**Kick-off: folding-arm hexacopter for utility crews**

Our inspection crews need one electric drone that carries their heavier instruments and still travels in the van with the crew. We will build a large hexacopter with folding arms.

**Work**
- Payload: 8 kg, hung on the crews' bracket (four M4 screws on 30 × 60 mm). Payloads measure up to 150 × 90 mm in plan and 200 mm in height, and must clear the ground.
- Take-off mass: 25 kg at most, payload included. Our permit sets this.
- Thrust: at least 2.5 times take-off weight. After one rotor fails at full mass, it must come down under control.
- Hover without payload: 2.2 kW at most, for 18 minutes. With full payload: 10 minutes.
- A flat area on top, at least 230 × 230 mm, for strapping on an instrument of up to 1 kg, counted as payload.

**What it must fit**
- 44.4 V nominal supply, from packs the crews own: 22.2 V, 22 Ah, 2.5 kg, 87 × 210 × 63 mm. They change them without tools.
- Our computer (66 × 110 × 46 mm), video link (70 × 90 × 44 mm), identification beacon and small gimbal camera.
- Van rack: 1.1 × 1.0 × 0.65 m when folded. One person folds it without tools, with the propellers secured.
- Landing pad: 2.2 m at most across the turning propellers.

**Conditions**
- Drizzle, dust, −10 to 40 °C.
- Landings at 3 g on grass, at full mass.

**Business**
- 500 aircraft a year.
- Works cost of €3,000 at most, without packs and mission electronics, with tooling spread over three years.

Processes and suppliers are open. Please come back with a layout, a mass estimate and the weak spots.

# The design

## What 25 kg asks of six rotors

Full weight is 25 × 9.81 = 245 N, or 41 N a rotor. If one rotor fails, its opposite is throttled back too. The other four then carry 61 N each, and two still turn each way. But the two beside the failed rotor turn the same way, so correcting the heading would tip the aircraft. The flight controller must let it turn and hold it level.

I choose a bought 180 rpm/V outrunner kit that peaks at 3.5 N·m and 6,000 rpm, which is 2.2 kW. I expect 117 N from it. Momentum theory asks 1.56 kW for that on a 584 mm propeller, so the blades must reach 71%. That is ambitious, and a thrust stand must prove it.

Torque follows thrust:

| Case | Torque per rotor | Motor |
|---|---|---|
| Hover at 25 kg | 3.5 × 41/117 = 1.2 N·m | 1.6 N·m rated |
| One rotor lost | 3.5 × 61/117 = 1.8 N·m | above rating, below peak: land at once, within a time that a heat test must set |

The propeller sits directly on the motor, with no reducer.

## The propeller circle

The 2.2 m pad would allow 667 mm propellers with 100 mm between tips. They would cut ideal hover power by an eighth. But they need about 14% more torque for the same thrust, and arms 65 mm longer. Mass has no room for either. I take 584 mm propellers with the rotors 702 mm from the centre: 1,988 mm across, and 118 mm between tips.

## A fold that locks by hand

| Choice | Taken | Rejected, and why |
|---|---|---|
| Fold direction | sideways, on a vertical pin | downward: the pods would hang only 63 mm off the ground, where they get knocked |
| Lock | screwed collar on a taper | hook latch: needs resetting as the joint wears |
| Arm tubes | aluminium | carbon: 0.5 kg lighter, but dearer against the €3,000 |
| Packs | tray between the legs | on top: they take the instrument's place |

At full thrust the pin's station sees 117 N × 382 mm = 45 N·m. I give half to the pin and half to the collar and tongue; that split is an estimate to be tested. The pin's half makes a couple of 545 N on lugs 41 mm apart. On 6 × 4.4 mm of nylon that is 21 MPa.

The collar's taper is 3.6° a side, so friction holds it. It has 5 mm of travel left when shut, which takes up 0.6 mm of wear on the diameter.

The arms swing 117.5°, and each snaps into a sprung cradle on the next hinge. The rotors then stand 417 mm from the centre.

## The cheap half kilogram

The inner tube is 35 × 1.5 mm and the outer 30 × 1.5 mm. The worst section is the inner tube's outer root-bolt hole: 117 N × 570 mm = 67 N·m on about 1,030 mm³, or 65 MPa. 6061-T6 yields at about 276 MPa. The twelve tubes weigh 1.2 kg; carbon would weigh 0.7 kg. Cost decides for aluminium, and so do the screws that thread into the tubes' walls, which carbon wouldn't hold.

## Motor, controller and arm end in one pod

The controller sits under its motor, so three plug contacts replace long phase leads. Its floor is a fluted aluminium disc, and a silicone pad carries the heat down to it.

Thrust passes from the shaft's collar through the upper bearing into a lip of the motor base. The 117 N are small for a 10 × 22 × 6 mm ball bearing, whose static rating is about 1.27 kN.

The blades fold on 6 mm shoulder screws held at both ends. At full speed I estimate 2 kN a blade: 20 MPa in the eye's 98 mm², and 35 MPa in the screw's two shear faces. An elastic clip holds each folded pair to its arm.

## Payload, packs and electronics between the legs

Two packs in series give 44.4 V. They lie on an upper tray; the mission electronics and payload nuts are on a lower one, 266 mm above the ground. That leaves 66 mm under the tallest payload for its bracket and the ground. I estimate that foam, legs and brackets give 15 mm in a 3 g landing; a tray 33 mm lower would then leave only 18 mm. The longer legs cost 32 g. Both trays bolt to clamps on the legs.

The legs splay by 20° to skids 528 mm apart. At 3 g each leg takes 184 N. Over 136 mm to its bracket, that makes 25.0 N·m on 362 mm³, or 69 MPa, without counting the trays' bracing.

A sheet deck on four posts gives the flat top. The satellite receiver and its compass sit at its nose, away from the main leads.

## Leads that cross a hinge

Each arm has two power leads and one signal lead inside its tubes. Three loose turns in the outer tube hold 70 mm of slack, and a braided sleeve guides the bundle through the fold.

The packs feed a power board with six fused sockets, through a 200 A fuse and an anti-spark plug on a leg. Hover at full mass takes about 81 A at 44.4 V, if the 2.2 kW without payload is kept. The controllers hold each arm to 50 A, 300 A in all, which fuse and plug stand only briefly. A blown fuse would stop all six rotors, so the flight controller allows more than 200 A for 10 s at most, and then holds the sum below 200 A for a minute. Before release, a bench test must show that a warm fuse outlasts those 10 s. If motor and controller lose 13%, the full 2.2 kW at the shaft needs freshly charged packs: 50 A × 50.4 V × 0.87.

## Processes at 500 aircraft

Arm parts run at 3,000 a year, which pays for moulds. The body's mould is spread over 1,500 bodies. Flat and bent metal parts need no tool of their own.

| Pieces | Material | Process and what it asks |
|---|---|---|
| Body, arm caps, hinge parts, cradles, pods, brackets, tees, clamps, blades | PA6-GF30 | injection moulded: draft, ribs; precise bores cut afterwards |
| Canopy, aerial mounts | ASA | injection moulded |
| Blade clips; lenses | TPU; PC | injection moulded |
| Arm, leg and skid tubes | aluminium 6061-T6 | sawn, ground, drilled in jigs |
| Trays, deck, posts, avionics plate | aluminium 5052-H32 | laser-cut; bends as tight as the sheet is thick |
| Motor bases, bells | aluminium 6061-T6 | turned |
| Heat sinks, hub plates | aluminium 6061-T6 | laser-cut, then milled or reamed |
| Hubs | aluminium 7075-T6 | milled |
| Shafts; flux rings | stainless 303; S235 | turned |
| Gasket, pads, cable clamps | foam, silicone, EPDM | die-cut |
| Root rings, skid caps | EPDM | moulded |
| Plug holder | PETG | printed |
| Skid sleeves | foam | cut from extruded tube |
| Power board, controllers | FR4 | etched, soldered |

The body's six arm seats are drilled after moulding, which saves six side cores.

## Building and servicing

1. Build each motor, close it onto its pod, and clamp the pod to an outer arm that already carries its collar.
2. Fit the power board in the body. Join each outer arm to its inner arm, on which any post clamp already sits, and bolt the arm into the body.
3. Plug in the arms and fit the avionics plate.
4. Add legs, trays, aerials and posts.
5. Close the canopy; fit deck, propellers and packs.

One plug frees the deck's lead. A pack comes out once its strap and plug are off: lift it over the tray's rim and slide it out.

## Against the brief

| Target | Verdict |
|---|---|
| 8 kg on the given bracket | to be tested; the nuts match, and the tray floor sees about 96 MPa at full thrust, against a yield of about 193 |
| Payload 150 × 90 × 200 mm | not shown yet: with its long side across the aircraft it clears the ground only if the crews' bracket is under 51 mm high, which must still be checked. The tray is 266 mm up, so 66 mm remain at rest, less the estimated 15 mm of give. To be tested in a 3 g landing, where foam and legs give; if the payload touches, the legs must grow further, at some cost in mass that must be saved elsewhere |
| 25 kg at take-off | missed: the pieces weigh 17.4 kg and the leads about 0.65 kg, while the blade clips, 0.1 kg, stay on the ground. That makes 18.0 + 8 = 26.0 kg, so the payload stops at 7 kg until 1 kg is saved |
| Thrust 2.5 times weight | to be tested: 702/245 = 2.9 expected on freshly charged packs and 2.6 at 44.4 V, but only for 10 s; once the sum is cut from 300 to 200 A, about 2.2 and 2.0 remain, as thrust follows power to the ⅔. Below about 41 V under load even the 10 s miss 2.5, and the motors' rated torque sustains only 1.3; how long the crews need 2.5 is still to be asked |
| One rotor lost | missed so far: thrust suffices, at 61 of an expected 117 N a rotor, but the heading can't be held, and the control that keeps the turning aircraft level has still to be worked out and flown |
| Hover on 2.2 kW | to be tested: 1.18 kW ideal at 18.0 kg, so 54% overall is needed |
| 18 and 10 minutes | to be tested: 80% of 977 Wh gives 21 and 12 at that efficiency |
| Flat top 230 × 230 mm | met: 256 × 264 mm free; 1 kg at 3 g gives under 32 MPa in the deck's flanges, which yield at about 193 |
| Computer, video link, beacon, camera | met: all fixed to the lower tray, the tallest unit taking 46 of the 54 mm between the trays |
| Pack change without tools | met; a thin coiled lead above one pack and a main lead above the other have to give way as the packs are lifted |
| Folded 1.1 × 1.0 × 0.65 m | met: 0.91 × 0.85 × 0.59 m |
| Folding by one person, no tools | to be tested: collars, cradles and clips work by hand |
| 2.2 m across | met: 1.99 m |
| Drizzle, dust, temperature | to be tested: spray and dust on the pods and the open trays, pack capacity at −10 °C, pod heat at 40 °C |
| 3 g landing | to be tested; tubes suffice, with 69 MPa in the legs, or 138 on one skid, of 276; moulded brackets are unproven, and their stress must be worked out first |
| €3,000 | not costed, so not shown; aluminium tubes, moulded arm parts and tool-free sheet serve it |

The weak spots are mine. Mass is 1 kg over the limit, and carbon tubes are the first reserve. Each collar needs about ten turns before it leaves its thread and slides back. The arms must also go round together in two stages, since each needs its neighbour out of the way.

Six points are still open, are not settled in the model that follows, and hold up release:

- The 1 kg to be saved. Carbon arm tubes would give half of it, once they have fastenings that need no thread in the wall; the rest has to be worked out of body, trays and deck.
- Descent on four rotors without heading control.
- The bench test of the warm fuse, which must outlast 10 s at 300 A.
- Height of the crews' bracket, and the landing test with the tallest payload on it.
- Lasting thrust: if the crews need 2.5 times weight beyond 10 s or on low packs, motors, fuse, plugs and leads must grow.
- The costing, with tooling spread over 1,500 aircraft.

design.py (build123d, millimetres) builds the pieces and their assembly, and ends with product, the parts list, where each made piece names the folder of its shop programs. Its other words: bodies: what moves as one, the first standing still; joins: how the copies of a body hold; joints: a tree, each at 0 in the pose drawn; stops: copies that meet at the end of a range; followers: pushed along until they touch; cables: drawn only; order: each copy with the way it comes from, and how far; show: about six seconds of the product at work; limbs: a latch, tab or flap that bends as part of its piece; carries: the load of its use; yearly: how many are made in a year; spec: the ratings, loads, sizes and flows of such a product; drives: what moves each axis; tools: tool points with their payload; balances: it walks, flies, swims or balances. Part 1 of 4:

FILE: design.py
"""Folding-arm hexacopter, 1,404 mm wheelbase, with twin packs on an underslung tray and a deck over the canopy."""

import math

from build123d import *


# Layout. The nose faces -Y; arm 1 points along +X. Heights on the body and the arms count from the arms' axis.
ARMS, ARM_Z, ROTOR_R, FOLD_R = 6, 487, 702, 320
ARM_ANGLES = [360 / ARMS * k for k in range(ARMS)]
DRAFT, FINE_DRAFT, LEAD_IN = 1, 0.6, 0.5
M3_HOLE, M4_HOLE, M3_INSERT, M4_INSERT, STUD_HOLE, CLINCH_HOLE = 3.4, 4.5, 4, 5, 3, 4.2  # inserts are drawn to the root of their knurl
DRILL_POINT = math.tan(math.radians(31))  # rise of a 118 degree point

# Body
ARM_FACE, SIDE_FACE, NOSE_FACE = 157, 150, 168
RIM, KNEE, BELLY, BILGE_ANGLE = 27, -32, -46, 30
BODY_WALL, BODY_FLOOR = 3.5, 3
FLOOR = BELLY + BODY_FLOOR
WELL_R, WELL_WALL, WELL_TOP = 98, 3, 24
RIB, RIB_TOP, CROSS_RIB_R, BAY_HALF, BAY_TOP = 2, -4, 123.5, 21, 8
ROOT_BOLTS, ROOT_SEAT = (110, 132), -22
BOARD_Z, BOARD_POSTS = -37, [(x, y) for x in (-50, 50) for y in (-29, 29)]
GROMMET_Y, GROMMET_HOLE, GROMMET_BORE = 94, 22, 17
TUBE_STOP_L, TUBE_STOP_TOP = 5, -13  # the rib that each inner tube is pushed home on
GILLS, GILL_PITCH, GILL_W, GILL_DEPTH = 5, 8, 4, 1.5  # the grooves in the bilge at nose and tail
LAMP_TOP_W, LAMP_LOW_W, LAMP_H = 16, 11, 19
GASKET_T, GASKET_GAP = 2, 1.3  # closed-cell foam, squeezed by a third
CANOPY_Z, CANOPY_WALL = RIM + GASKET_GAP, 2.5
CANOPY_TIERS = [(0, 1), (11, 0.99), (31, 0.72), (42, 0.5), (47, 0.3)]  # height, share of the rim's outline
CANOPY_SCREW_R, CANOPY_SEAT, LEAD_PORT_D = 144, 32, 8
CAP_FROM, CAP_TO, CAP_W, CAP_TOP = 103, 150, 15, 21.5
BOARD_D, BOARD_T, SOCKET_R, STANDOFF = 136, 2, 50, 50
SOCKET_PITCH, SIGNAL_AT, MAIN_AT, MAIN_HOLE = 7.2, (61, 0), (9, 49), 6.5  # on the power board
CONTROL_PLUG, BACKUP_PLUG, TRAY_PLUG = (0, 15), (0, 26), (0, 61)
SHELF_Z, SHELF_T, SHELF_L, SHELF_W = BOARD_Z + BOARD_T + STANDOFF, 1.5, 130, 120
SHELF_TOP = SHELF_Z + SHELF_T

TUBE_WALL, INNER_D, OUTER_D, TUBE_PLAY = 1.5, 35, 30, 0.1
INNER_GROUND, OUTER_GROUND = INNER_D - TUBE_PLAY, OUTER_D - TUBE_PLAY
INNER_FROM, INNER_TO = 93, 301
OUTER_FROM, OUTER_TO = 323, 656
ROOT_RING_D, ROOT_RING_BORE, ROOT_RING_L = 47, 34, 14
LANE = 5.4  # the leads pass the cross bolts of a tube in four lanes
MAIN_LEAD, POWER_LEAD, SIGNAL_LEAD, COAX = 7.2, 4.4, 2.5, 1.8  # diameters
GRIP_L, INNER_GRIP_AT, OUTER_GRIP_AT, SQUEEZE, GRIP_SLIT = 4, INNER_FROM + 1, OUTER_TO - 6, 0.4, 2  # the rubber clamps of the leads

# Fold; along the arm from the hinge pin
PIN_Y, PIN_D, PIN_L, FOLD_RANGE = 29, 6, 45, 117.5  # folded, the outer tube lies in the cradle of the next hinge
SLEEVE_D, SLEEVE_FROM, FOLD_GAP, SLEEVE_BOLTS, SLEEVE_PAD = 41, -65, 1, (-53, -25), 20.2
LUG_IN, LUG_OUT, LUG_R, LUG_BACK, LUG_FRONT, STOP_WALL = 18, 23, 7.5, -15.5, 9, 3.2
THREAD_D, THREAD_PITCH, THREAD_FROM, TONGUE_TO, WEDGE_D = 38, 2, 38.5, 33, 38.6
LEAF_D, LEAF_TO, KNUCKLE_H, WEB_TO, WEB = 34, 59.5, 16.6, 12.5, 3
LEAF_BORE, LEAF_THROAT, LEAF_FLARE = OUTER_GROUND + 0.2, 26.5, 2  # a glue line of 0.1 on primed faces, and a flared mouth for the leads
RIVET_X, RIVET_D, RIVET_ANGLE, HALF_RINGS, TONGUE_GAP = 11, 4, 65, (17.5, 23, 28.5), 0.05
HALF_RING_ARC = 179.6  # their ends meet the tongue's edges, so that it can't twist in the collar
KNUCKLE_RIB_H, HEEL_RIB_T, HEEL_RIB_H, TIE_RIB_Y = 11.5, 4, 14.5, 26  # the ribs that box the knuckle to its sleeve
COLLAR_D, COLLAR_FROM, COLLAR_L, COLLAR_RIBS, COLLAR_TURNS = 45, 17.5, 53, 12, 14
RESERVE = COLLAR_FROM - WEB_TO  # travel left to the collar once its wedge is home; it takes up 0.6 on the diameter
RELIEF_TO, RELIEF_W, SKIRT = LEAF_TO + RESERVE - COLLAR_FROM, 4.15, THREAD_FROM - COLLAR_FROM
COLLAR_DEPTH, WEDGE_TO = RELIEF_TO + 0.6, TONGUE_TO - 1.3
SEAL_BORE, SEAL_D, SEAL_W, SEAL_AT = 29.5, 32.3, 2, (COLLAR_DEPTH + COLLAR_L) / 2  # the 1.5 O-ring and its groove, squeezed by a fifth
AERIAL_X, MOUNT_SCREW, MOUNT_Z, MOUNT_L, MOUNT_W, MOUNT_FLOOR = -35, 10, -28, 32, 15, 3
MOUNT_BOSSES, MOUNT_BOSS_D = (AERIAL_X - MOUNT_SCREW, AERIAL_X + MOUNT_SCREW), 6
AERIAL_HOLE, COAX_HOLE, PILOT, SLEEVE_TOP, PORT_CAP_D = 6.5, 6, 2.3, 21, 11
SMA_D, SMA_PITCH, SMA_L, SMA_HEX, SMA_GAP = 6.35, 25.4 / 36, 11, 8, 3  # SMA bulkhead jack, 1/4-36 UNS; the aerial begins below its nut

# Cradle; it swivels on the hinge's root, and the folded arm before it snaps in. Its headings count from its own arm
CRADLE_PIN, CRADLE_W, CRADLE_WALL, CRADLE_EAR, CRADLE_WAIST, CRADLE_HOLE = (-8, -32), 13, 3.5, 15, 9, 4.2
CRADLE_BACK, CRADLE_PARKED, CRADLE_OUT = -160, -120, FOLD_RANGE - 360 / ARMS - 90
JAW_T, JAW_MOUTH, JAW_TIP = 2.6, 27, 16  # each jaw springs 1.5, at 1% strain; about 20 N at the pod pull the arm out

# Pod and motor; along the arm from the rotor's axis
POD_D, POD_LOW, POD_TOP, POD_LIP, POD_SCREW_R, POD_BOSS = 84, -9, 8, 1.5, 34.5, 9
SINK_D, SINK_T, COUNTERSINK, FLUTES, FLUTE_R, FLUTE_W, FLUTE_DEPTH = 77, 2.5, 6.8, 16, (15, 29), 3, 1
CLAMP_D, CLAMP_FROM, CLAMP_TO = 36, -86, -43.5
EAR_LOW, EAR_HALF, SLIT, PINCH_X, PINCH_Z, LOCK_X, LOCK_Z = -26, 6, 3, (-80, -64), -22, -68, 19
NECK_W, WINDOW_W, WINDOW_Z = 35, 27, (-5, 4)  # the arm's XT60 plug passes the window
NECK_ANGLE = 125  # the neck's flanks flare into the ring as far as its rear bosses
NECK_CORES, NECK_CORE_D, NECK_CORE_L = [(-39.5, y, POD_LOW) for y in (-17, 17)], 3, 11
LENS_D, LENS_H, LENS_HOLE = 24, 3.5, 7
DRAIN_AT, DRAIN_D = (0, -34), 2.5
PAD_T, ESC_Z, ESC_T, ESC_D = 2.5, -4.5, 1.6, 73  # the pad is squeezed by a fifth
ESC_TOP, LEDGE_ANGLES, LEDGE_R, LEDGE_W, LEDGE_T = ESC_Z + ESC_T, (0, 112, 248), 34.5, 8, 2.5  # they hold the controller on its pad
SUPPLY_PAD, SIGNAL_PAD, BRIDGE = (-27, 5.6), -32, (-14, -17.5, 25.5, 17.5)  # on the controller; the thermal pad lies under the bridge
PHASE_X, PHASE_PITCH, CONTACT_D, CONTACT_H, CONTACT_TAIL, PHASE_HOLE = 22, 11.5, 4, 9, 3.5, 6  # the motor's three plug contacts
BEARING_ID, BEARING_OD, BEARING_W, BEARING_Z = 10, 22, 6, (12, 30.5)  # 6900, sealed, clearance C3
BEARING_SEAT, JOURNAL_D = BEARING_OD + 0.01, BEARING_ID + 0.004  # H7 and k5: only the turning rings are tight
PRELOAD_H, SPACER_H = 1.5, 3  # the wave spring under the lower outer ring, and the ring between the upper inner ring and the bell
BASE_TOP, TOWER_TOP, LIP_D = 13, 38, 19
RING_GROOVE_D, RING_GROOVE_W = 23, 1.1  # DIN 472 for a 22 bore
STATOR_D, STATOR_ID, STATOR_Z, STATOR_H, SLOTS, POLES, AIR_GAP = 62, 30, 19, 15, 24, 28, 0.3
BELL_D, FLUX_ID, FLUX_LEDGE, FLUX_FROM, FLUX_TO = 68, 65.6, 64.6, 14, 38.5
BELL_TOP, BELL_UNDER, SPIGOT_Z, BOSS_D, PILOT_D, PILOT_TOP = 43, 39.5, 35.5, 30, 16, 47.5
VENT_R, VENT_D, VENTS = 22, 10, 8  # the nuts of the blade bolts dip into two of them
SHAFT_END_D, SHAFT_COLLAR_D, SHAFT_TOP, SHAFT_TAP = 8, 13, 47, 12
BOND = 0.04  # play of a bonded seat, off the inner part
PLUG_GRIP = 0.06  # interference of a power plug in its socket

# Propeller, 23 x 8.8 inch
HUB_Z, HUB_T, HUB_MID_R, HUB_END_R, HUB_SCREW_R, PIVOT_R, PIVOT_D = 44.5, 3.5, 13, 10, 11, 22, 6
BLADE_T, BLADE_EYE_R, BLADE_SHANK, BLADE_TOE, HUB_PLATE_T = 8, 11.5, 15, 3, 2  # stowed, the blades toe in until their tips overlap
SHANK_T, EYE_GROOVE, EYE_WEB, GATE_FLAT = 5.9, (6.4, 8.4), 4.5, 0.4  # the eye is cored to an I section
PIVOT_L, PIVOT_THREAD = 15, 6.5  # the shoulder fits plate and hub, and ends 0.2 inside the hub, so that the nut draws both in
WASHER_T, WAVE_D, WAVE_GAP, BUSH_D, BUSH_BORE = 0.5, 18, 0.7, 9, 6.02  # the wave spring is pressed 0.8, its crown toward the brass bush
BLADE_Z = HUB_Z + HUB_T + WASHER_T + BLADE_T / 2
HUB_TOP = BLADE_Z + BLADE_T / 2 + WASHER_T + WAVE_GAP
BLADE_ROWS = [  # from the pivot, leading edge ahead and high, chord, pitch angle, thickness
    (9, 9.5, 0, 18, 0, 5.2), (18, 11, 0, 23, 0, 5.5), (28, 13, 2, 32, 12, 5.6), (40, 15, 5.4, 40, 21, 5.2),
    (54, 17, 7.3, 46, 24, 4.7), (74, 17, 6.4, 47, 20.5, 4.3), (100, 16.5, 4.9, 45.5, 16.5, 4), (130, 15, 3.4, 42.5, 13.5, 3.6),
    (165, 13.5, 2, 38.5, 11, 3.1), (200, 11.5, 0.5, 34, 9, 2.6), (230, 9, -0.7, 29, 8, 2.2), (254, 6, -1.7, 23, 7.5, 1.8),
    (270, 2.5, -2.5, 15, 7, 1.4)]  # the sections' centres lie near the eye's plane, so that the 2 kN of full speed pull straight
TRAILING_T, CAMBER = 0.9, 0.035
CLIP_R, CLIP_W, CLIP_WALL, CLIP_BORE, CLIP_MOUTH = 493, 13, 4.5, 29, 24
CLIP_REACH, CLIP_HOOK, CLIP_BARB = 34.5, 9, 2.5  # the hook's ramp rises at 33 degrees; its barb leans in, so that a blade draws it shut
CLIP_SLOT = (BLADE_Z - 4.8, BLADE_Z + 2)

# Landing gear; a leg's own frame stands on the skid's axis, with Z up the leg
LEG_D, LEG_Y, SPLAY, SKID_X, SKID_L = 20, 67, 20, 264, 488
FOAM_D, FOAM_BORE, FOAM_L, TIP_T = 30, 19.5, 160, 4
SKID_Z, LEG_GROUND = FOAM_D / 2, LEG_D - TUBE_PLAY
LEG_TOP = (ARM_Z + BELLY - SKID_Z) / math.cos(math.radians(SPLAY))
SOCKET_D, TEE_HALF, TEE_H, TEE_FLOOR, TEE_BOLT, TEE_PAD = 26.5, 16, 52, 19, 41, 14
BRACKET_H, BRACKET_FLOOR, FLANGE_T, BRACKET_EAR, BRACKET_PINCH, PINCH_R = 56, -10, 4.5, 6.5, (-30, -48), 17
BRACKET_SLIT = 35
BRACKET_SCREWS = [(-27, -12), (-27, 12), (-5, -19), (-5, 19)]  # level, from the leg's axis
LEG_L = LEG_TOP + BRACKET_FLOOR - TEE_FLOOR
HOLDER_AT, HOLDER_H, HOLDER_TURN, HOLDER_EAR, PLUG_W, PLUG_T, PLUG_OFF, SOCKET_H, PLUG_H = 374.1, 16, 65, 5.5, 30, 16, 33, 42, 9

# Trays; heights from the ground
CLAMP_Z, CLAMP_LOW, CLAMP_HIGH, CLAMP_INNER, CLAMP_OUTER, CLAMP_HALF, CLAMP_GAP = 296, 270, 320, 112, 19, 14, 0.4
CLAMP_X = SKID_X - (CLAMP_Z - SKID_Z) * math.tan(math.radians(SPLAY))
TRAY_T, TRAY_HALF, TRAY_BOLT_X = 2, LEG_Y + CLAMP_HALF, 120
LOWER_Z, LOWER_L, LOWER_FLANGE, LOWER_BOLT = 266, 290, 21, 279
UPPER_Z, UPPER_L, UPPER_FLANGE, UPPER_EAR, UPPER_EAR_L, UPPER_BOLT = 324, 256, 12, 22, 16, 309
BIN_T, BIN_W, BIN_L, BIN_H, BIN_SCREWS = 1.5, 184, 220, 19, [(x, y) for x in (-60, 60) for y in (-50, 50)]
GRIP_T, PACK_W, PACK_L, PACK_H, STRAP_W, STRAP_T = 2, 87, 210, 63, 25, 1.5
PACK_Z, PACK_X, STRAP_X = UPPER_Z + BIN_T + GRIP_T, 44, BIN_W / 2 + 2
POLE, FUSE_L, FUSE_Y = 7, 44, PACK_L / 2 + PLUG_H + 24  # the packs' harness
PORT_Z = PACK_Z + PACK_H / 2
PLUS_Z, MINUS_Z = PORT_Z + POLE, PORT_Z - POLE  # the poles of either pack
COMPUTER, BEACON, VIDEO = (-72, -20, 66, 110, 46), (-2, -56, 28, 40, 37), (58, -4, 70, 90, 44)  # x, y, width, length, height
DATA_PLUG, LEAD_PORT, CAMERA_AT, CAMERA_SCREW = (-54, -58), (36, -62), (120, -30), 16
PAN_Z, TILT_Z = 241, 219
TRAY_PORTS = [(113, 35), (113, -35), (-115, -35)]
PAYLOAD_NUTS, PAYLOAD_HOLE = [(x, y) for x in (-15, 15) for y in (-30, 30)], 5.4  # four M4 on 30 x 60, for the payload's bracket

# Deck; heights from the arms' axis
POST_R, POST_W, POST_T, POST_FLANGE, POST_HOLE_Y, POST_HOLE_X = 190, 32, 2, 19, 11, 8
SADDLE_W, SADDLE_H, SADDLE_HALF, SADDLE_BOLT = 20, 58, 22, 24
SADDLE_D, SADDLE_PAD, SADDLE_EAR, SADDLE_PINCH, DECK_ARMS = 41, 3, 5.5, -25, (1, 2, 4, 5)
DECK_Z, DECK_T, DECK_W, DECK_L, DECK_FLANGE, DECK_FLANGE_L, DECK_CORNER = 85, 1.5, 262, 356, 12, 300, 16
SATELLITE_AT, SATELLITE_D = (0, -146), 60  # at the nose, clear of the deck's load and, for its compass, of the main leads
DECK_PLUG_W, DECK_PLUG_T, DECK_PLUG_L = 10, 8, 12

UP = (Align.CENTER, Align.CENTER, Align.MIN)
X, Y, Z = Vector(1, 0, 0), Vector(0, 1, 0), Vector(0, 0, 1)
CUT = Mode.SUBTRACT


def slope(degrees):
    return math.tan(math.radians(degrees))


def polar(r, degrees):
    return r * math.cos(math.radians(degrees)), r * math.sin(math.radians(degrees))


def at(point, way=Z):
    """A place at point whose Z looks along way."""
    return Plane(Vector(point), z_dir=way).location


def outline(plane, points):
    with BuildSketch(plane) as sketch:
        Polygon(*points, align=None)
    return sketch.sketch


def oblong(plane, x0, y0, x1, y1, radius=0):
    with BuildSketch(plane) as sketch, Locations(((x0 + x1) / 2, (y0 + y1) / 2)):
        RectangleRounded(abs(x1 - x0), abs(y1 - y0), radius) if radius else Rectangle(abs(x1 - x0), abs(y1 - y0))
    return sketch.sketch


def peg(start, way, d, length, draft=0, mode=Mode.ADD):
    """A round boss or hole from start along way; draft narrows it."""
    with Locations(at(start, way)):
        if draft:
            Cone(d / 2, d / 2 - length * slope(draft), length, align=UP, mode=mode)
        else:
            Cylinder(d / 2, length, align=UP, mode=mode)


def drilled(start, way, d, depth):
    """A blind hole that ends in the drill's point."""
    peg(start, way, d, depth, mode=CUT)
    with Locations(at(Vector(start) + way * depth, way)):
        Cone(d / 2, 0, d / 2 * DRILL_POINT, align=UP, mode=CUT)


def insert_hole(start, way, d, length, depth):
    """A drafted hole that is d wide at the middle of an insert of that length."""
    peg(start, way, d + length * slope(FINE_DRAFT), depth, FINE_DRAFT, CUT)


def bolt_hole(start, way, length):
    """An M3 clearance hole through a moulded boss: drafted, but for the land under the head."""
    peg(start, way, M3_HOLE + 0.7, length - 3, DRAFT, CUT)
    peg(start, way, M3_HOLE, length, mode=CUT)


def lead_in(start, way, d, size=LEAD_IN):
    peg(start, way, d + 2 * size, size + 0.2, 45, CUT)


def turned(points, mode=Mode.ADD):
    """Revolves (radius, z) about Z."""
    revolve(outline(Plane.XZ, points), Axis.Z, mode=mode)


def turned_along(points, arc=360, mode=Mode.ADD, start=0):
    """Revolves (x, radius) about X, beginning start degrees round from +Y."""
    revolve(outline(Plane.XY.rotated((start, 0, 0)), points), Axis.X, arc, mode=mode)


def rib(plane, a, b, top, height, draft=FINE_DRAFT):
    """A drafted rib that stands on plane from a to b, and is top thick at its crest."""
    a, b = Vector(a), Vector(b)
    side = (b - a).normalized().cross(Z) * (top / 2 + height * slope(draft))
    extrude(outline(plane, [tuple(p)[:2] for p in (a + side, b + side, b - side, a - side)]), height, taper=draft)


def across(y, way=1):
    """The XZ plane at y, to extrude along way * Y; its own coordinates are (x, -way * z)."""
    return Plane((0, y, 0), x_dir=X, z_dir=Y * way)


# ---------------------------------------------------------------- body

def plan(inset=0.0, share=1.0):
    """Corners of the body's twelve-sided outline."""
    reach = [(ARM_FACE if k % 2 == 0 else NOSE_FACE if k % 6 == 3 else SIDE_FACE) * share - inset for k in range(12)]
    corners = []
    for k, (near, far) in enumerate(zip(reach, reach[1:] + reach[:1])):
        corner = Vector(near, (far - near * math.cos(math.radians(30))) / math.sin(math.radians(30))).rotate(Axis.Z, 30 * k)
        corners.append((corner.X, corner.Y))
    return corners


def leg_screw_spots():
    x = SKID_X - LEG_TOP * math.sin(math.radians(SPLAY))
    return [(side * (x + dx), y + dy) for side in (1, -1) for y in (-LEG_Y, LEG_Y) for dx, dy in BRACKET_SCREWS]


def hull(inset, floor, rise=0):
    """The body's sections at floor, knee and rim, inset from the outside."""
    knee_in = (RIM - KNEE) * slope(DRAFT)
    belly_in = knee_in + (KNEE - BELLY) * slope(BILGE_ANGLE) - rise
    return [outline(Plane.XY.offset(z), plan(inset + more)) for z, more in ((floor, belly_in), (KNEE + rise, knee_in), (RIM, 0))]


def well(side):
    """Foot and crest of the six-sided wall round the power board; side is 1 outside and -1 inside."""
    spread = WELL_WALL / 2 + (WELL_TOP - FLOOR + 1) * slope(FINE_DRAFT)
    sections = ((FLOOR - 1, WELL_R + side * spread), (WELL_TOP, WELL_R + side * WELL_WALL / 2))
    return [outline(Plane.XY.offset(z), [polar(r / math.cos(math.radians(30)), a + 30) for a in ARM_ANGLES]) for z, r in sections]


def make_body(moulded=False):
    """The tub. Its six arm seats are drilled through wall and well after moulding, in place of side cores."""
    bay = Plane.XY.offset(FLOOR - 1)
    between, half = bay.rotated((0, 0, 30)), (CROSS_RIB_R / 2 - BAY_HALF) / math.cos(math.radians(30))
    with BuildPart() as sector:
        for side in (-1, 1):
            rib(bay, (WELL_R - 1, side * BAY_HALF), (NOSE_FACE, side * BAY_HALF), RIB, BAY_TOP - FLOOR + 1)
        rib(between, (WELL_R / math.cos(math.radians(30)) - 1, 0), (NOSE_FACE + 2, 0), RIB, RIB_TOP - FLOOR + 1)
        rib(between, (CROSS_RIB_R, -half), (CROSS_RIB_R, half), RIB, RIB_TOP - FLOOR - 3)
        rib(bay, (INNER_FROM - TUBE_STOP_L, 0), (WELL_R, 0), RIB, TUBE_STOP_TOP - FLOOR + 1)
        with Locations(*[(r, 0) for r in ROOT_BOLTS]):
            peg((0, 0, FLOOR - 1), Z, 14, -INNER_D / 2 - FLOOR + 2, DRAFT)
    knee = Vector(NOSE_FACE - (RIM - KNEE) * slope(DRAFT), 0, KNEE)
    bilge = Plane(knee, x_dir=Y, z_dir=-X.rotate(Axis.Y, BILGE_ANGLE)).offset(-0.2)
    with BuildPart() as gill:
        extrude(oblong(bilge, -GILL_W / 2 - 1, 1, GILL_W / 2 + 1, KNEE - BELLY + 1), GILL_DEPTH + 0.2, taper=BILGE_ANGLE + 5)
    with BuildPart() as body:
        loft(well(1), ruled=True)
        loft(well(-1), ruled=True, mode=CUT)
        with PolarLocations(0, ARMS):
            add(sector.part)
        with Locations(*leg_screw_spots()):
            peg((0, 0, FLOOR - 1), Z, 10, 10, DRAFT)
        with Locations(*BOARD_POSTS):
            peg((0, 0, FLOOR - 1), Z, 8, BOARD_Z - FLOOR + 1, DRAFT)
        loft(hull(BODY_WALL / 2, BELLY), ruled=True, mode=Mode.INTERSECT)
        with BuildPart():
            loft(hull(0, BELLY), ruled=True)
            loft(hull(BODY_WALL, FLOOR, 1), ruled=True, mode=CUT)
            extrude(outline(across(-NOSE_FACE - 1), [(x, -z) for x, z in lamp_outline(0.1)]), BODY_WALL + 3, mode=CUT)
            with PolarLocations(0, 2, 90), GridLocations(0, GILL_PITCH, 1, GILLS):
                add(gill.part, mode=CUT)
            with Locations((0, -GROMMET_Y), (0, GROMMET_Y)):
                peg((0, 0, FLOOR), -Z, GROMMET_HOLE + 0.1, BODY_FLOOR, DRAFT, CUT)
        with Locations(*[polar(r, a) for r in ROOT_BOLTS for a in ARM_ANGLES]):
            peg((0, 0, BELLY), Z, 9, ROOT_SEAT - BELLY, DRAFT, CUT)
            peg((0, 0, ROOT_SEAT), Z, M4_HOLE, 8, mode=CUT)
        with Locations(*leg_screw_spots()):
            insert_hole((0, 0, BELLY), Z, M4_INSERT, 8, 9.5)
        with Locations(*BOARD_POSTS):
            insert_hole((0, 0, BOARD_Z), -Z, M3_INSERT, 5, 6.5)
        if not moulded:
            with PolarLocations(0, ARMS):
                drilled((ARM_FACE, 0, 0), -X, INNER_D, ARM_FACE - INNER_FROM)
                lead_in((ARM_FACE, 0, 0), -X, INNER_D, 3 * LEAD_IN)
    return body.part


def lamp_outline(more, top=0):
    low = RIM - LAMP_H - more
    return [(-LAMP_TOP_W / 2 - more, RIM + top), (-LAMP_LOW_W / 2 - more, low), (LAMP_LOW_W / 2 + more, low), (LAMP_TOP_W / 2 + more, RIM + top)]


def make_gasket():
    with BuildPart() as gasket:
        extrude(outline(Plane.XY, plan()), GASKET_T)
        extrude(outline(Plane.XY, plan(BODY_WALL)), GASKET_T, mode=CUT)
    return gasket.part


def canopy_skin(inside=False):
    tiers = CANOPY_TIERS if not inside else [(0, 1)] + [(z - CANOPY_WALL * (0.6 if k == 0 else 1), s) for k, (z, s) in enumerate(CANOPY_TIERS[1:])]
    return [outline(Plane.XY.offset(z), plan(BODY_WALL - 0.5 if inside and k < 2 else 0, s)) for k, (z, s) in enumerate(tiers)]


def make_canopy():
    seat = CANOPY_SEAT - CANOPY_Z
    with BuildPart() as canopy:
        loft(canopy_skin(), ruled=True)
        with BuildPart(mode=CUT):
            loft(canopy_skin(True), ruled=True)
            with PolarLocations(CANOPY_SCREW_R, ARMS):
                peg((0, 0, seat), Z, 12, 25, -DRAFT, CUT)
        with PolarLocations(CANOPY_SCREW_R, ARMS):
            peg((0, 0, seat + 2), Z, 8, 25, -DRAFT, CUT)
            peg((0, 0, seat), Z, M3_HOLE, 2, mode=CUT)
    return canopy.part


def make_arm_cap():
    """Lies on the inner tube under its two bolts, and carries a screw of the canopy."""
    with BuildPart() as cap:
        extrude(oblong(Plane.XY.offset(INNER_D / 2 - 3), CAP_FROM, -CAP_W / 2, CAP_TO, CAP_W / 2, 3), CAP_TOP - INNER_D / 2 + 3, taper=DRAFT)
        peg((CANOPY_SCREW_R, 0, CAP_TOP), Z, 8.5, CANOPY_SEAT - CAP_TOP, DRAFT)
        peg((CAP_FROM - 1, 0, 0), X, INNER_GROUND, CAP_TO - CAP_FROM + 2, mode=CUT)
        insert_hole((CANOPY_SCREW_R, 0, CANOPY_SEAT), -Z, M3_INSERT, 5, CANOPY_SEAT - CAP_TOP)
        for r in ROOT_BOLTS:
            peg((r, 0, CAP_TOP), -Z, M4_HOLE, 6, mode=CUT)
    return cap.part


def make_root_ring():
    """Ribbed rubber collar that seals the tube where it enters the body."""
    with BuildPart() as ring:
        turned([(ROOT_RING_BORE / 2, 0), (ROOT_RING_D / 2, 0), (ROOT_RING_D / 2 - 0.3, ROOT_RING_L - 3), (ROOT_RING_D / 2 - 3, ROOT_RING_L),
                (ROOT_RING_BORE / 2, ROOT_RING_L)])
        with PolarLocations(ROOT_RING_D / 2 + 0.3, 24), Locations((0, 0, 2)):
            Cylinder(1.3, ROOT_RING_L, align=UP, mode=CUT)
    return ring.part


SHELF_PORTS = [(0, 41, 60, 10), (0, -36, 40, 8)]  # x, y, length, width


def make_avionics_plate():
    with BuildPart() as plate:
        with BuildSketch():
            RectangleRounded(SHELF_L, SHELF_W, 22)
            with Locations(*BOARD_POSTS):
                Circle(M3_HOLE / 2, mode=CUT)
            for x, y, length, width in SHELF_PORTS:
                with Locations((x, y)):
                    SlotOverall(length, width, mode=CUT)
        extrude(amount=SHELF_T)
    return plate.part


def make_damping_pad():
    with BuildPart() as pad:
        extrude(oblong(Plane.XY, -38, -20, 38, 20, 3), 3)
    return pad.part


def make_power_board():
    with BuildPart() as board:
        with BuildSketch():
            Circle(BOARD_D / 2)
            with Locations(*BOARD_POSTS):
                Circle(1.6, mode=CUT)
            with PolarLocations(SOCKET_R, ARMS), GridLocations(0, SOCKET_PITCH, 1, 2):
                Circle(4.5 / 2, mode=CUT)
            with Locations(MAIN_AT, (-MAIN_AT[0], MAIN_AT[1])):
                Circle(MAIN_HOLE / 2, mode=CUT)
        extrude(amount=BOARD_T)
    return board.part


# ---------------------------------------------------------------- arm

RIVET_WAYS = [Y.rotate(Axis.X, side * RIVET_ANGLE) for side in (1, -1)]
NEXT_CRADLE = (Vector(FOLD_R, 0) + Vector(CRADLE_PIN)).rotate(Axis.Z, 360 / ARMS) - Vector(FOLD_R, PIN_Y)
CRADLE_SEAT = NEXT_CRADLE.rotate(Axis.Z, -FOLD_RANGE).Y + PIN_Y  # from the cradle's bolt to the axis of the folded tube


def make_inner_tube():
    with BuildPart() as tube:
        peg((INNER_FROM, 0, 0), X, INNER_GROUND, INNER_TO - INNER_FROM)
        peg((INNER_FROM, 0, 0), X, INNER_D - 2 * TUBE_WALL, INNER_TO - INNER_FROM, mode=CUT)
        for r in ROOT_BOLTS:
            peg((r, 0, INNER_D), -Z, 4.1, 2 * INNER_D, mode=CUT)
        for x in SLEEVE_BOLTS:
            peg((FOLD_R + x, INNER_D, 0), -Y, 3.1, 2 * INNER_D, mode=CUT)
        peg((FOLD_R + AERIAL_X, 0, INNER_D), -Z, COAX_HOLE, 2 * INNER_D, mode=CUT)
        for x in MOUNT_BOSSES:
            peg((FOLD_R + x, 0, 0), Z, 3, INNER_D, mode=CUT)
    return tube.part


def make_outer_tube():
    with BuildPart() as tube:
        peg((OUTER_FROM, 0, 0), X, OUTER_GROUND, OUTER_TO - OUTER_FROM)
        peg((OUTER_FROM, 0, 0), X, OUTER_D - 2 * TUBE_WALL, OUTER_TO - OUTER_FROM, mode=CUT)
        for way in RIVET_WAYS:
            peg((FOLD_R + RIVET_X, 0, 0), way, RIVET_D + 0.1, OUTER_D, mode=CUT)
        peg((ROTOR_R + LOCK_X, 0, 0), Z, PILOT, OUTER_D, mode=CUT)
    return tube.part


def cable_clamp(tube_d, lanes, slit=True):
    """Rubber disc that the tube's bore squeezes onto the leads, which slip in sideways through its slits; lanes are (y, z, diameter)."""
    with BuildPart() as clamp:
        with BuildSketch():
            Circle(tube_d / 2 - TUBE_WALL + SQUEEZE)
            for y, z, d in lanes:
                with Locations((y, z)):
                    Circle(d / 2, mode=CUT)
                    if slit:
                        Rectangle(tube_d, GRIP_SLIT, math.degrees(math.atan2(z, y)), align=(Align.MIN, Align.CENTER), mode=CUT)
        extrude(amount=GRIP_L)
    return clamp.part


INNER_LANES = [(y, z, POWER_LEAD if z > 0 else SIGNAL_LEAD) for y in (LANE, -LANE) for z in (LANE, -LANE)]
OUTER_LANES = [(LANE, 0, POWER_LEAD), (-LANE, 0, POWER_LEAD), (0, -1.5, SIGNAL_LEAD)]


def make_inner_cable_clamp():
    return cable_clamp(INNER_D, INNER_LANES)


def make_outer_cable_clamp():
    return cable_clamp(OUTER_D, OUTER_LANES)


def lug_pocket(side):
    """Cores out the foot of a lug, down to the sleeve."""
    with BuildPart() as pocket:
        extrude(oblong(Plane.XY.offset(side * (LUG_OUT + 1)), LUG_BACK + 3, -3.5, -FOLD_GAP - 2, 9.5, 1.5), 7, dir=-Z * side, taper=2)
        peg((LUG_BACK, 0, 0), X, SLEEVE_D + 0.4, -LUG_BACK, mode=CUT)
    return pocket.part


def cradle_lugs():
    """The two lugs that the cradle swivels on; their flanks are its stops."""
    pin, r, foot = Vector(CRADLE_PIN), CRADLE_W / 2, -11
    flanks = [X.rotate(Axis.Z, a) for a in (CRADLE_BACK + 1.5, CRADLE_OUT - 1.5)]
    back, front = [pin + flank * r for flank in flanks]
    feet = [(p.X - (foot - p.Y) * flank.Y / flank.X, foot) for p, flank in zip((back, front), flanks)]
    top = CRADLE_EAR + (foot - pin.Y - r) * slope(FINE_DRAFT)
    with BuildPart() as lugs:
        for side in (-1, 1):
            extrude(oblong(across(foot, -1), -30, side * (top - CRADLE_WALL - 0.5), LUG_FRONT, side * top), 30, taper=FINE_DRAFT)
        with BuildSketch():
            Polygon(feet[0], (back.X, back.Y), (front.X, front.Y), feet[1], align=None)
            with Locations(CRADLE_PIN):
                Circle(r)
        extrude(amount=LUG_OUT, both=True, mode=Mode.INTERSECT)
        extrude(oblong(across(foot, -1), pin.X - 1.5, -top + 1, pin.X + 1.5, top - 1), foot - pin.Y - 3, taper=FINE_DRAFT)
    return lugs.part


def make_hinge_root(moulded=False):
    """Sleeve, fork and half-round tongue; the collar's skirt wedges the tongue against the leaf."""
    r, tongue, seat = SLEEVE_D / 2, LEAF_D / 2 + TONGUE_GAP, INNER_TO - FOLD_R
    top = PIN_Y + LUG_R
    with BuildPart() as root:
        turned_along([(SLEEVE_FROM, 0), (SLEEVE_FROM, r - 0.8), (SLEEVE_FROM + 1.5, r), (WEB_TO, r), (WEDGE_TO, WEDGE_D / 2), (TONGUE_TO, tongue + 0.6),
                      (TONGUE_TO + 0.1, 0)])
        lean = slope(DRAFT)
        extrude(outline(Plane.XY.offset(-r - 1), [(-FOLD_GAP, 0), (TONGUE_TO + 1, 0), (TONGUE_TO + 1, top), (-FOLD_GAP - top * lean, top)]), 2 * r + 2, mode=CUT)
        with BuildPart():  # the fork
            inner, back = LUG_IN, LUG_BACK + STOP_WALL
            extrude(outline(across(0), [(LUG_BACK, -LUG_OUT), (LUG_FRONT + 1, -LUG_OUT), (LUG_FRONT + 1, -inner), (back, -inner), (back, inner), (LUG_FRONT + 1, inner),
                                        (LUG_FRONT + 1, LUG_OUT), (LUG_BACK, LUG_OUT)]), top, taper=FINE_DRAFT)
            with BuildSketch(Plane.XY.offset(-LUG_OUT - 1)):
                Polygon((LUG_BACK - 1, 0), (LUG_FRONT, 0), (LUG_R, PIN_Y), (0, PIN_Y), (0, top), (LUG_BACK - 1, top), align=None)
                with Locations((0, PIN_Y)):
                    Circle(LUG_R)
            extrude(amount=2 * LUG_OUT + 2, mode=Mode.INTERSECT)
            extrude(oblong(across(0, -1), LUG_BACK, -LUG_OUT, LUG_FRONT, LUG_OUT), 5, taper=20)
            extrude(oblong(across(0), LUG_BACK + 1, -LUG_IN - 1, -FOLD_GAP - 0.4, LUG_IN + 1), 13, taper=DRAFT)
            for side in (-1, 1):
                add(lug_pocket(side), mode=CUT)
        for x in SLEEVE_BOLTS:
            for side in (-1, 1):
                peg((x, side * SLEEVE_PAD, 0), Y * side, 8, 1, -15, CUT)
        for x in MOUNT_BOSSES:
            peg((x, 0, MOUNT_Z + MOUNT_FLOOR), Z, MOUNT_BOSS_D, -MOUNT_Z - MOUNT_FLOOR - r + 1)
            peg((x, 0, SLEEVE_TOP), -Z, MOUNT_BOSS_D, 2)
        peg((AERIAL_X, 0, SLEEVE_TOP), -Z, PORT_CAP_D - 2, 2)
        add(cradle_lugs())
        with BuildPart(mode=CUT):
            peg((-FOLD_GAP - 2, 0, 0), X, 2 * tongue, TONGUE_TO + 5)
            extrude(outline(Plane.XY.offset(-r), [(-FOLD_GAP + r * lean, -r), (TONGUE_TO + 2, -r), (TONGUE_TO + 2, r), (-FOLD_GAP - r * lean, r)]), 2 * r, mode=Mode.INTERSECT)
        peg((SLEEVE_FROM, 0, 0), X, INNER_D - 0.8, seat - SLEEVE_FROM - 0.5, FINE_DRAFT, CUT)
        peg((seat - 1, 0, 0), X, 32, -seat + 2, FINE_DRAFT, CUT)
        if not moulded:
            drilled((SLEEVE_FROM, 0, 0), X, INNER_D, seat - SLEEVE_FROM)
            lead_in((SLEEVE_FROM, 0, 0), X, INNER_D)
            peg((*CRADLE_PIN, LUG_OUT), -Z, CRADLE_HOLE - 0.1, 2 * LUG_OUT, mode=CUT)
            peg((0, PIN_Y, LUG_OUT + 1), -Z, PIN_D, 2 * LUG_OUT + 2, mode=CUT)
            for x in SLEEVE_BOLTS:
                peg((x, SLEEVE_PAD, 0), -Y, 3.1, 2 * SLEEVE_PAD, mode=CUT)
            for x in MOUNT_BOSSES:
                peg((x, 0, 0), -Z, PILOT, SLEEVE_D, mode=CUT)
                peg((x, 0, 0), Z, 3.1, SLEEVE_D, mode=CUT)
            peg((AERIAL_X, 0, SLEEVE_TOP), -Z, COAX_HOLE, 2 * SLEEVE_D, mode=CUT)
    return root.part


def make_arm_cradle(moulded=False):
    """Two ears, a braced stem and two sprung jaws with lead-ins; the locknut on its bolt sets how stiffly it swivels."""
    r, half, seat, top = OUTER_D / 2, CRADLE_W / 2, CRADLE_SEAT, CRADLE_EAR + CRADLE_WALL
    spine, waist = half + 0.1, seat - r - JAW_T
    lip = seat + math.sqrt(r ** 2 - (JAW_MOUTH / 2) ** 2)
    both = lambda points: points + [(x, -z) for x, z in points[::-1]]
    with BuildPart() as cradle:
        with BuildSketch(Plane.XZ):
            Polygon(*both([(seat - r + 1, CRADLE_WAIST), (waist - 3, CRADLE_WAIST), (spine + 3, top), (-half - 1, top), (-half - 1, CRADLE_EAR), (spine, CRADLE_EAR)]),
                    align=None)
            with Locations((seat, 0)):
                Circle(r + JAW_T)
            Polygon(*both([(seat + JAW_TIP, r + 2.2), (lip, JAW_MOUTH / 2 + JAW_T - 0.2)]), align=None)
            with Locations((seat, 0)):
                Circle(r, mode=CUT)
            Polygon(*both([(seat + JAW_TIP + 3, r + 1.3), (lip + 1, JAW_MOUTH / 2), (seat, JAW_MOUTH / 2)]), align=None, mode=CUT)
            Polygon(*both([(waist - 0.5, CRADLE_WAIST - 3), (waist - 4, CRADLE_WAIST - 3), (spine + 3, top - 4)]), align=None, mode=CUT)
        extrude(amount=half, both=True, taper=FINE_DRAFT)
        with BuildSketch(), Locations((seat, 0)):
            SlotCenterToCenter(2 * seat, CRADLE_W + 0.1)
        extrude(amount=top + 1, both=True, mode=Mode.INTERSECT)
        if not moulded:
            peg((0, 0, top), -Z, CRADLE_HOLE, 2 * top, mode=CUT)
    return cradle.part


def wedge(x):
    """Radius of the taper that the collar's skirt closes on."""
    return (SLEEVE_D + (WEDGE_D - SLEEVE_D) * (x - WEB_TO) / (WEDGE_TO - WEB_TO)) / 2


def make_hinge_leaf(moulded=False):
    """Sleeve and knuckle; its half rings complete the tongue's wedge. The M38 x 2 thread is cut after moulding."""
    r, big, seat = LEAF_D / 2, THREAD_D / 2, OUTER_FROM - FOLD_R
    top, heel = PIN_Y + LUG_R, 1.2 + HEEL_RIB_T / 2
    with BuildPart() as leaf:
        turned_along([(0.2, 0), (0.6, r - 0.6), (1.2, r - 0.1), (TONGUE_TO + 0.5, r), (TONGUE_TO + 1.2, big), (LEAF_TO - 1, big), (LEAF_TO, big - 1), (LEAF_TO, 0)], start=180)
        for x in HALF_RINGS:
            turned_along([(x - 0.4, r - 1), (x, wedge(x)), (x + WEB, wedge(x + WEB)), (x + WEB + 0.4, r - 1)], HALF_RING_ARC, start=-HALF_RING_ARC / 2)
        with BuildSketch():
            Polygon((0.8, r - 4), (WEB_TO, r - 4), (WEB_TO, top), (0, top), (0, PIN_Y), (0.8, PIN_Y - LUG_R), align=None)
            with Locations((0, PIN_Y)):
                Circle(LUG_R)
        extrude(amount=1.5, both=True)
        for side in (-1, 1):
            level = Plane((0, 0, side * 1.5), x_dir=X, z_dir=Z * side)
            peg((0, PIN_Y, side * 1.5), Z * side, 2 * LUG_R - 0.1, KNUCKLE_H - 1.5, DRAFT)
            for a, b in (((0.5, top - 1.8), (WEB_TO - 0.3, top - 1.8)), ((WEB_TO - 1.8, top - 1), (WEB_TO - 1.8, 8)), ((heel, TIE_RIB_Y), (WEB_TO - 1, TIE_RIB_Y))):
                rib(level, (a[0], side * a[1]), (b[0], side * b[1]), WEB, KNUCKLE_RIB_H, DRAFT)
            rib(level, (heel, side * (PIN_Y - 4)), (heel, side * 4), HEEL_RIB_T, HEEL_RIB_H, DRAFT)
        peg((LEAF_TO, 0, 0), -X, OUTER_D - 0.4, LEAF_TO - seat - 0.4, FINE_DRAFT, CUT)
        peg((seat + 1, 0, 0), -X, 26, seat + 2, 2, CUT)
        for side in (-1, 1):
            peg((0, PIN_Y, side * KNUCKLE_H), -Z * side, PIN_D - 0.2, KNUCKLE_H, FINE_DRAFT, CUT)
        if not moulded:
            peg((seat, 0, 0), X, LEAF_BORE, LEAF_TO, mode=CUT)
            lead_in((LEAF_TO, 0, 0), -X, LEAF_BORE)
            peg((0, 0, 0), X, LEAF_THROAT, seat, mode=CUT)
            lead_in((0, 0, 0), X, LEAF_THROAT, LEAF_FLARE)
            peg((0, PIN_Y, LUG_OUT), -Z, PIN_D + 0.1, 2 * LUG_OUT, mode=CUT)
            for way in RIVET_WAYS:
                peg((RIVET_X, 0, 0), way, RIVET_D + 0.1, r + 1, mode=CUT)
    return leaf.part


def make_lock_collar(moulded=False):
    """It stops on its wedge, which locks itself at 3.6 degrees."""
    r, shoulder = COLLAR_D / 2, COLLAR_L - 5
    with BuildPart() as collar:
        turned([(0, 0), (r, 0), (r - shoulder * slope(FINE_DRAFT), shoulder), (r - 4, COLLAR_L), (0, COLLAR_L)])
        with PolarLocations(r - 0.9, COLLAR_RIBS):
            peg((0, 0, 0), Z, 3.8, shoulder - 3, FINE_DRAFT)
        mouth, throat = wedge(COLLAR_FROM + 0.5) + 0.02, WEDGE_D / 2 + 0.02
        turned([(0, 0), (mouth + 0.4, 0), (mouth, 0.5), (throat, WEDGE_TO - COLLAR_FROM), (throat - 0.08, SKIRT), (0, SKIRT)], CUT)
        peg((0, 0, 0), Z, THREAD_D - 2.6, COLLAR_DEPTH, FINE_DRAFT, CUT)
        peg((0, 0, COLLAR_DEPTH - 1), Z, OUTER_D + 0.8, 7, DRAFT, CUT)
        if not moulded:
            peg((0, 0, 0), Z, THREAD_D, RELIEF_TO, mode=CUT)
            peg((0, 0, RELIEF_TO), -Z, THREAD_D + 0.4, RELIEF_W, mode=CUT)
            peg((0, 0, SEAL_AT - SEAL_W / 2), Z, SEAL_D, SEAL_W, mode=CUT)
    return collar.part


def make_aerial_mount():
    """The sides of its pocket hold the jack's hexagon; the sleeve's two bosses stand on the pocket's floor."""
    with BuildPart() as mount:
        extrude(oblong(Plane.XY.offset(MOUNT_Z), -MOUNT_L / 2, -MOUNT_W / 2, MOUNT_L / 2, MOUNT_W / 2, 5), 10, taper=DRAFT)
        peg((-MOUNT_L, 0, 0), X, SLEEVE_D, 2 * MOUNT_L, mode=CUT)
        extrude(oblong(Plane.XY.offset(MOUNT_Z + MOUNT_FLOOR), 2.3 - MOUNT_L / 2, -SMA_HEX / 2 - 0.1, MOUNT_L / 2 - 2.3, SMA_HEX / 2 + 0.1, 2.7), 8, taper=-DRAFT, mode=CUT)
        peg((0, 0, MOUNT_Z), Z, AERIAL_HOLE, MOUNT_FLOOR, mode=CUT)
        for x in (-MOUNT_SCREW, MOUNT_SCREW):
            peg((x, 0, MOUNT_Z), Z, M3_HOLE, MOUNT_FLOOR, mode=CUT)
    return mount.part


# ---------------------------------------------------------------- pod and motor

POD_SCREWS = [polar(POD_SCREW_R, 45 + 90 * k) for k in range(4)]
HUB_SCREWS = [polar(HUB_SCREW_R, 45 + 90 * k) for k in range(4)]
VENT_SPOTS = [polar(VENT_R, 360 / VENTS * k) for k in range(VENTS)]
PHASE_SPOTS = [(PHASE_X, row * PHASE_PITCH) for row in (1, 0, -1)]
POD_SEAT = OUTER_TO - ROTOR_R


def pod_core():
    """The clamp's bore as moulded, and the window through which the leads reach the controller."""
    with BuildPart() as core:
        peg((CLAMP_FROM, 0, 0), X, OUTER_D - 0.4, POD_SEAT - CLAMP_FROM - 0.3, FINE_DRAFT)
        extrude(oblong(Plane.YZ.offset(POD_SEAT - 1), -WINDOW_W / 2, WINDOW_Z[0], WINDOW_W / 2, WINDOW_Z[1], 2.5), 13, taper=DRAFT)
    return core.part


def make_pod(moulded=False):
    """The ring round the controller, between motor base and heat sink, and the tube's clamp."""
    r, step, floor, room = POD_D / 2, POD_TOP - POD_LIP, POD_LOW + SINK_T, SINK_D / 2 + 0.1
    with BuildPart() as pod:
        turned([(0, POD_LOW + 1.2), (room + 0.7, POD_LOW + 1.2), (r - 0.25, POD_LOW + 4), (r, 0), (r - 0.25, step), (r - 1.7, step), (r - 1.8, POD_TOP), (0, POD_TOP)])
        turned_along([(CLAMP_FROM, 0), (CLAMP_FROM, CLAMP_D / 2 - 0.6), (CLAMP_FROM + 1, CLAMP_D / 2), (CLAMP_TO - 2.5, CLAMP_D / 2), (CLAMP_TO - 0.7, CLAMP_D / 2 - 2),
                      (CLAMP_TO, 0)])
        neck = [(POD_SEAT, NECK_W / 2), (POD_SEAT, -NECK_W / 2), polar(room, -NECK_ANGLE), polar(room, NECK_ANGLE)]
        for side, height in ((1, step - 0.2), (-1, -POD_LOW - 1.5)):
            extrude(outline(Plane((0, 0, 0), x_dir=X, z_dir=Z * side), neck), height, taper=DRAFT)
        for spot in NECK_CORES:
            peg(spot, Z, NECK_CORE_D, NECK_CORE_L, DRAFT, CUT)
        with BuildPart():
            ear = EAR_HALF - (PINCH_Z + 12) * slope(DRAFT)
            extrude(oblong(Plane((0, 0, -12), x_dir=X, z_dir=-Z), CLAMP_FROM + 0.3, -ear, POD_SEAT + 1, ear), -EAR_LOW - 12, taper=DRAFT)
            extrude(outline(Plane.XZ, [(CLAMP_FROM - 1, -10), (CLAMP_FROM - 1, EAR_LOW + 3), (CLAMP_FROM + 3, EAR_LOW), (POD_SEAT - 11, EAR_LOW), (POD_SEAT - 1, -14),
                                       (POD_SEAT - 1, -10)]), 10, both=True, mode=Mode.INTERSECT)
        peg((LOCK_X, 0, OUTER_D / 2 - 1), Z, 9, LOCK_Z - OUTER_D / 2 + 1, 10)
        with BuildPart(mode=CUT):
            turned([(0, POD_LOW), (room, POD_LOW), (room, ESC_TOP), (room + 0.2, POD_TOP), (0, POD_TOP)])
            for a in LEDGE_ANGLES:
                extrude(oblong(Plane.XY.offset(ESC_TOP).rotated((0, 0, a)), LEDGE_R, -LEDGE_W / 2, r, LEDGE_W / 2), LEDGE_T, taper=2, mode=CUT)
            for x, y in POD_SCREWS:
                peg((x, y, floor), Z, POD_BOSS + 0.6, POD_TOP - floor, DRAFT, CUT)
        for x, y in POD_SCREWS:
            bolt_hole((x, y, POD_TOP), -Z, POD_TOP - floor)
        add(pod_core(), mode=CUT)
        extrude(oblong(Plane.XY.offset(EAR_LOW), CLAMP_FROM - 2, -SLIT / 2, POD_SEAT - 4, SLIT / 2), 14, taper=DRAFT, mode=CUT)
        if not moulded:
            peg((CLAMP_FROM, 0, 0), X, OUTER_D, POD_SEAT - CLAMP_FROM, mode=CUT)
            lead_in((CLAMP_FROM, 0, 0), X, OUTER_D)
            for x in PINCH_X:
                peg((x, -10, PINCH_Z), Y, M3_HOLE, 20, mode=CUT)
            peg((LOCK_X, 0, 0), Z, PILOT, LOCK_Z, mode=CUT)
    return pod.part

def make_heat_sink():
    """The pod's floor, fluted underneath."""
    with BuildPart() as sink:
        peg((0, 0, POD_LOW), Z, SINK_D, SINK_T)
        peg((0, 0, POD_LOW), Z, LENS_HOLE, SINK_T, mode=CUT)
        peg((*DRAIN_AT, POD_LOW), Z, DRAIN_D, SINK_T, mode=CUT)
        with BuildSketch(Plane.XY.offset(POD_LOW)), PolarLocations(sum(FLUTE_R) / 2, FLUTES, 180 / FLUTES):
            SlotCenterToCenter(FLUTE_R[1] - FLUTE_R[0], FLUTE_W)
        extrude(amount=FLUTE_DEPTH, mode=CUT)
        for x, y in POD_SCREWS:
            peg((x, y, POD_LOW), Z, M3_HOLE, SINK_T, mode=CUT)
            peg((x, y, POD_LOW), Z, COUNTERSINK, COUNTERSINK / 2 - 1, 45, CUT)
    return sink.part


def make_lens():
    """Window of the position lamp under each pod."""
    r = LENS_D / 2
    with BuildPart() as lens:
        turned([(0, -LENS_H), (r - 2, -LENS_H), (r - 0.1, -LENS_H + 1.8), (r, 0), (LENS_HOLE / 2 - 0.1, 0), (LENS_HOLE / 2 - 0.15, 2), (LENS_HOLE / 2 - 1.4, 2),
                (LENS_HOLE / 2 - 1.5, -1), (0, -1)])
    return lens.part


def make_controller():
    with BuildPart() as board:
        with BuildSketch():
            Circle(ESC_D / 2)
            with Locations(*POD_SCREWS):
                Circle(POD_BOSS / 2 + 1, mode=CUT)
            with Locations(*PHASE_SPOTS):
                Circle(CONTACT_TAIL / 2 + 0.1, mode=CUT)
        extrude(amount=ESC_T)
    return board.part


def make_thermal_pad():
    """Self-adhesive on the heat sink, under all six transistors; the lamp shines through its hole."""
    with BuildPart() as pad:
        extrude(oblong(Plane.XY, *BRIDGE, 3), PAD_T)
        peg((0, 0, 0), Z, LENS_HOLE, PAD_T, mode=CUT)
    return pad.part


def base_profile():
    """The motor base's finished section, from the lip of its bore round the outside to the groove."""
    r, bore, seat = POD_D / 2, BEARING_SEAT / 2, (STATOR_ID - BOND) / 2
    low, high, skirt = BEARING_Z[0] - PRELOAD_H, BEARING_Z[1] + BEARING_W, POD_TOP - POD_LIP + 0.1
    return [(LIP_D / 2, high), (LIP_D / 2, TOWER_TOP), (seat - 0.5, TOWER_TOP), (seat, TOWER_TOP - 0.5), (seat, STATOR_Z), (seat + 2, STATOR_Z), (seat + 2, BASE_TOP + 1),
            (seat + 3, BASE_TOP), (r - 4.5, BASE_TOP), (r, BASE_TOP - 3), (r, skirt), (r - 1.55, skirt), (r - 1.55, POD_TOP), (bore + 0.4, POD_TOP), (bore, POD_TOP + 0.4),
            (bore, low - RING_GROOVE_W), (RING_GROOVE_D / 2, low - RING_GROOVE_W), (RING_GROOVE_D / 2, low), (bore, low), (bore, high)]


def make_motor_base():
    with BuildPart() as base:
        turned(base_profile())
        with Locations(*[(x, y, POD_TOP) for x, y in POD_SCREWS]):
            Cylinder(1.5, BASE_TOP - POD_TOP, align=UP, mode=CUT)
        for x, y in PHASE_SPOTS:
            peg((x, y, POD_TOP), Z, PHASE_HOLE, BASE_TOP - POD_TOP, mode=CUT)
    return base.part


def shaft_profile():
    """Its step ends inside the spacer, so that the bell bears on the spacer's whole face."""
    seat, collar, end, step = JOURNAL_D / 2, SHAFT_COLLAR_D / 2, SHAFT_END_D / 2 + 0.012, BELL_UNDER - 0.5
    low, high = BEARING_Z
    return [(0, low), (seat - 0.4, low), (seat, low + 0.4), (seat, low + BEARING_W), (collar, low + BEARING_W), (collar, high), (seat, high), (seat, step - 0.3),
            (seat - 0.3, step), (end, step), (end, SHAFT_TOP - 0.4), (end - 0.4, SHAFT_TOP), (0, SHAFT_TOP)]


def make_shaft():
    with BuildPart() as shaft:
        turned(shaft_profile())
        drilled((0, 0, SHAFT_TOP), -Z, 4.2, SHAFT_TAP + 3)
        peg((0, 0, SHAFT_TOP), -Z, 5, SHAFT_TAP, mode=CUT)
    return shaft.part


def bell_profile():
    r, bore, spigot, recess, pilot = BELL_D / 2, SHAFT_END_D / 2, (FLUX_ID - BOND) / 2, STATOR_D / 2 + AIR_GAP, PILOT_D / 2 - 0.025
    return [(bore, BELL_UNDER + 0.5), (bore + 0.5, BELL_UNDER), (recess, BELL_UNDER), (recess, SPIGOT_Z), (spigot - 0.4, SPIGOT_Z), (spigot, SPIGOT_Z + 0.4),
            (spigot, FLUX_TO), (r, FLUX_TO), (r, BELL_TOP - 1), (r - 1, BELL_TOP), (BOSS_D / 2 + 1, BELL_TOP), (BOSS_D / 2, BELL_TOP + 1), (BOSS_D / 2, HUB_Z), (pilot, HUB_Z),
            (pilot, PILOT_TOP - 0.4), (pilot - 0.4, PILOT_TOP), (bore, PILOT_TOP)]


def make_bell():
    with BuildPart() as bell:
        turned(bell_profile())
        with Locations(*[(x, y, BELL_UNDER) for x, y in VENT_SPOTS]):
            Cylinder(VENT_D / 2, BELL_TOP - BELL_UNDER, align=UP, mode=CUT)
        with Locations(*[(x, y, BELL_UNDER) for x, y in HUB_SCREWS]):
            Cylinder(1.5, HUB_Z - BELL_UNDER, align=UP, mode=CUT)
    return bell.part


def make_flux_ring():
    """The magnets go in from above, onto a shoulder."""
    bore = FLUX_ID / 2
    with BuildPart() as ring:
        turned([(FLUX_LEDGE / 2, FLUX_FROM), (BELL_D / 2, FLUX_FROM), (BELL_D / 2, FLUX_TO), (bore + 0.3, FLUX_TO), (bore, FLUX_TO - 0.3), (bore, STATOR_Z),
                (FLUX_LEDGE / 2, STATOR_Z)])
    return ring.part


# ---------------------------------------------------------------- propeller

HUB_FLANK = PIVOT_R - BLADE_EYE_R - 0.1
HUB_LEAN = math.degrees(math.asin((HUB_MID_R - HUB_END_R) / PIVOT_R))


def lozenge(z):
    """Outline of the hub and its plate: three circles and their tangents."""
    (mid_x, mid_y), (end_x, end_y) = polar(HUB_MID_R, HUB_LEAN), polar(HUB_END_R, HUB_LEAN)
    with BuildSketch(Plane.XY.offset(z)) as sketch:
        with BuildLine():
            flank = Line((mid_x, mid_y), (end_x, PIVOT_R + end_y))
            ThreePointArc(flank @ 1, (0, PIVOT_R + HUB_END_R), (-end_x, PIVOT_R + end_y))
            Line((-end_x, PIVOT_R + end_y), (-mid_x, mid_y))
            mirror(about=Plane.XZ)
            for side in (-1, 1):
                ThreePointArc((side * mid_x, mid_y), (side * HUB_MID_R, 0), (side * mid_x, -mid_y))
        make_face()
    return sketch.sketch


def make_hub():
    """The block between the blades is their stop, folded either way."""
    with BuildPart() as hub:
        extrude(lozenge(HUB_Z), HUB_TOP - HUB_Z, dir=Z)
        for side in (-1, 1):
            extrude(oblong(Plane.XY.offset(HUB_Z + HUB_T), -HUB_MID_R, side * HUB_FLANK, HUB_MID_R, side * 2 * PIVOT_R), HUB_TOP - HUB_Z, mode=CUT)
        peg((0, 0, HUB_Z), Z, PILOT_D, HUB_TOP - HUB_Z, mode=CUT)
        lead_in((0, 0, HUB_Z), Z, PILOT_D, 0.3)
        for x, y in HUB_SCREWS:
            peg((x, y, HUB_Z), Z, 3.2, HUB_TOP - HUB_Z, mode=CUT)
        for y in (-PIVOT_R, PIVOT_R):
            peg((0, y, HUB_Z), Z, PIVOT_D, HUB_T, mode=CUT)
    return hub.part


def make_hub_plate(reamed=True):
    with BuildPart() as plate:
        extrude(lozenge(0), HUB_PLATE_T, dir=Z)
        with BuildSketch():
            Circle(4)
            with Locations(*HUB_SCREWS):
                Circle(3.2 / 2)
            if reamed:
                with Locations((0, -PIVOT_R), (0, PIVOT_R)):
                    Circle(PIVOT_D / 2)
        extrude(amount=HUB_PLATE_T, mode=CUT)
    return plate.part


def on_chord(row, along, above=0.0):
    """A point of a blade's section: along is the share of the chord from the leading edge."""
    x, lead, high, chord, pitch, _ = row
    c, s = polar(1, pitch)
    above += 4 * CAMBER * chord * along * (1 - along) * min(pitch / 7, 1)
    return Vector(x, lead - along * chord * c - above * s, high - along * chord * s + above * c)
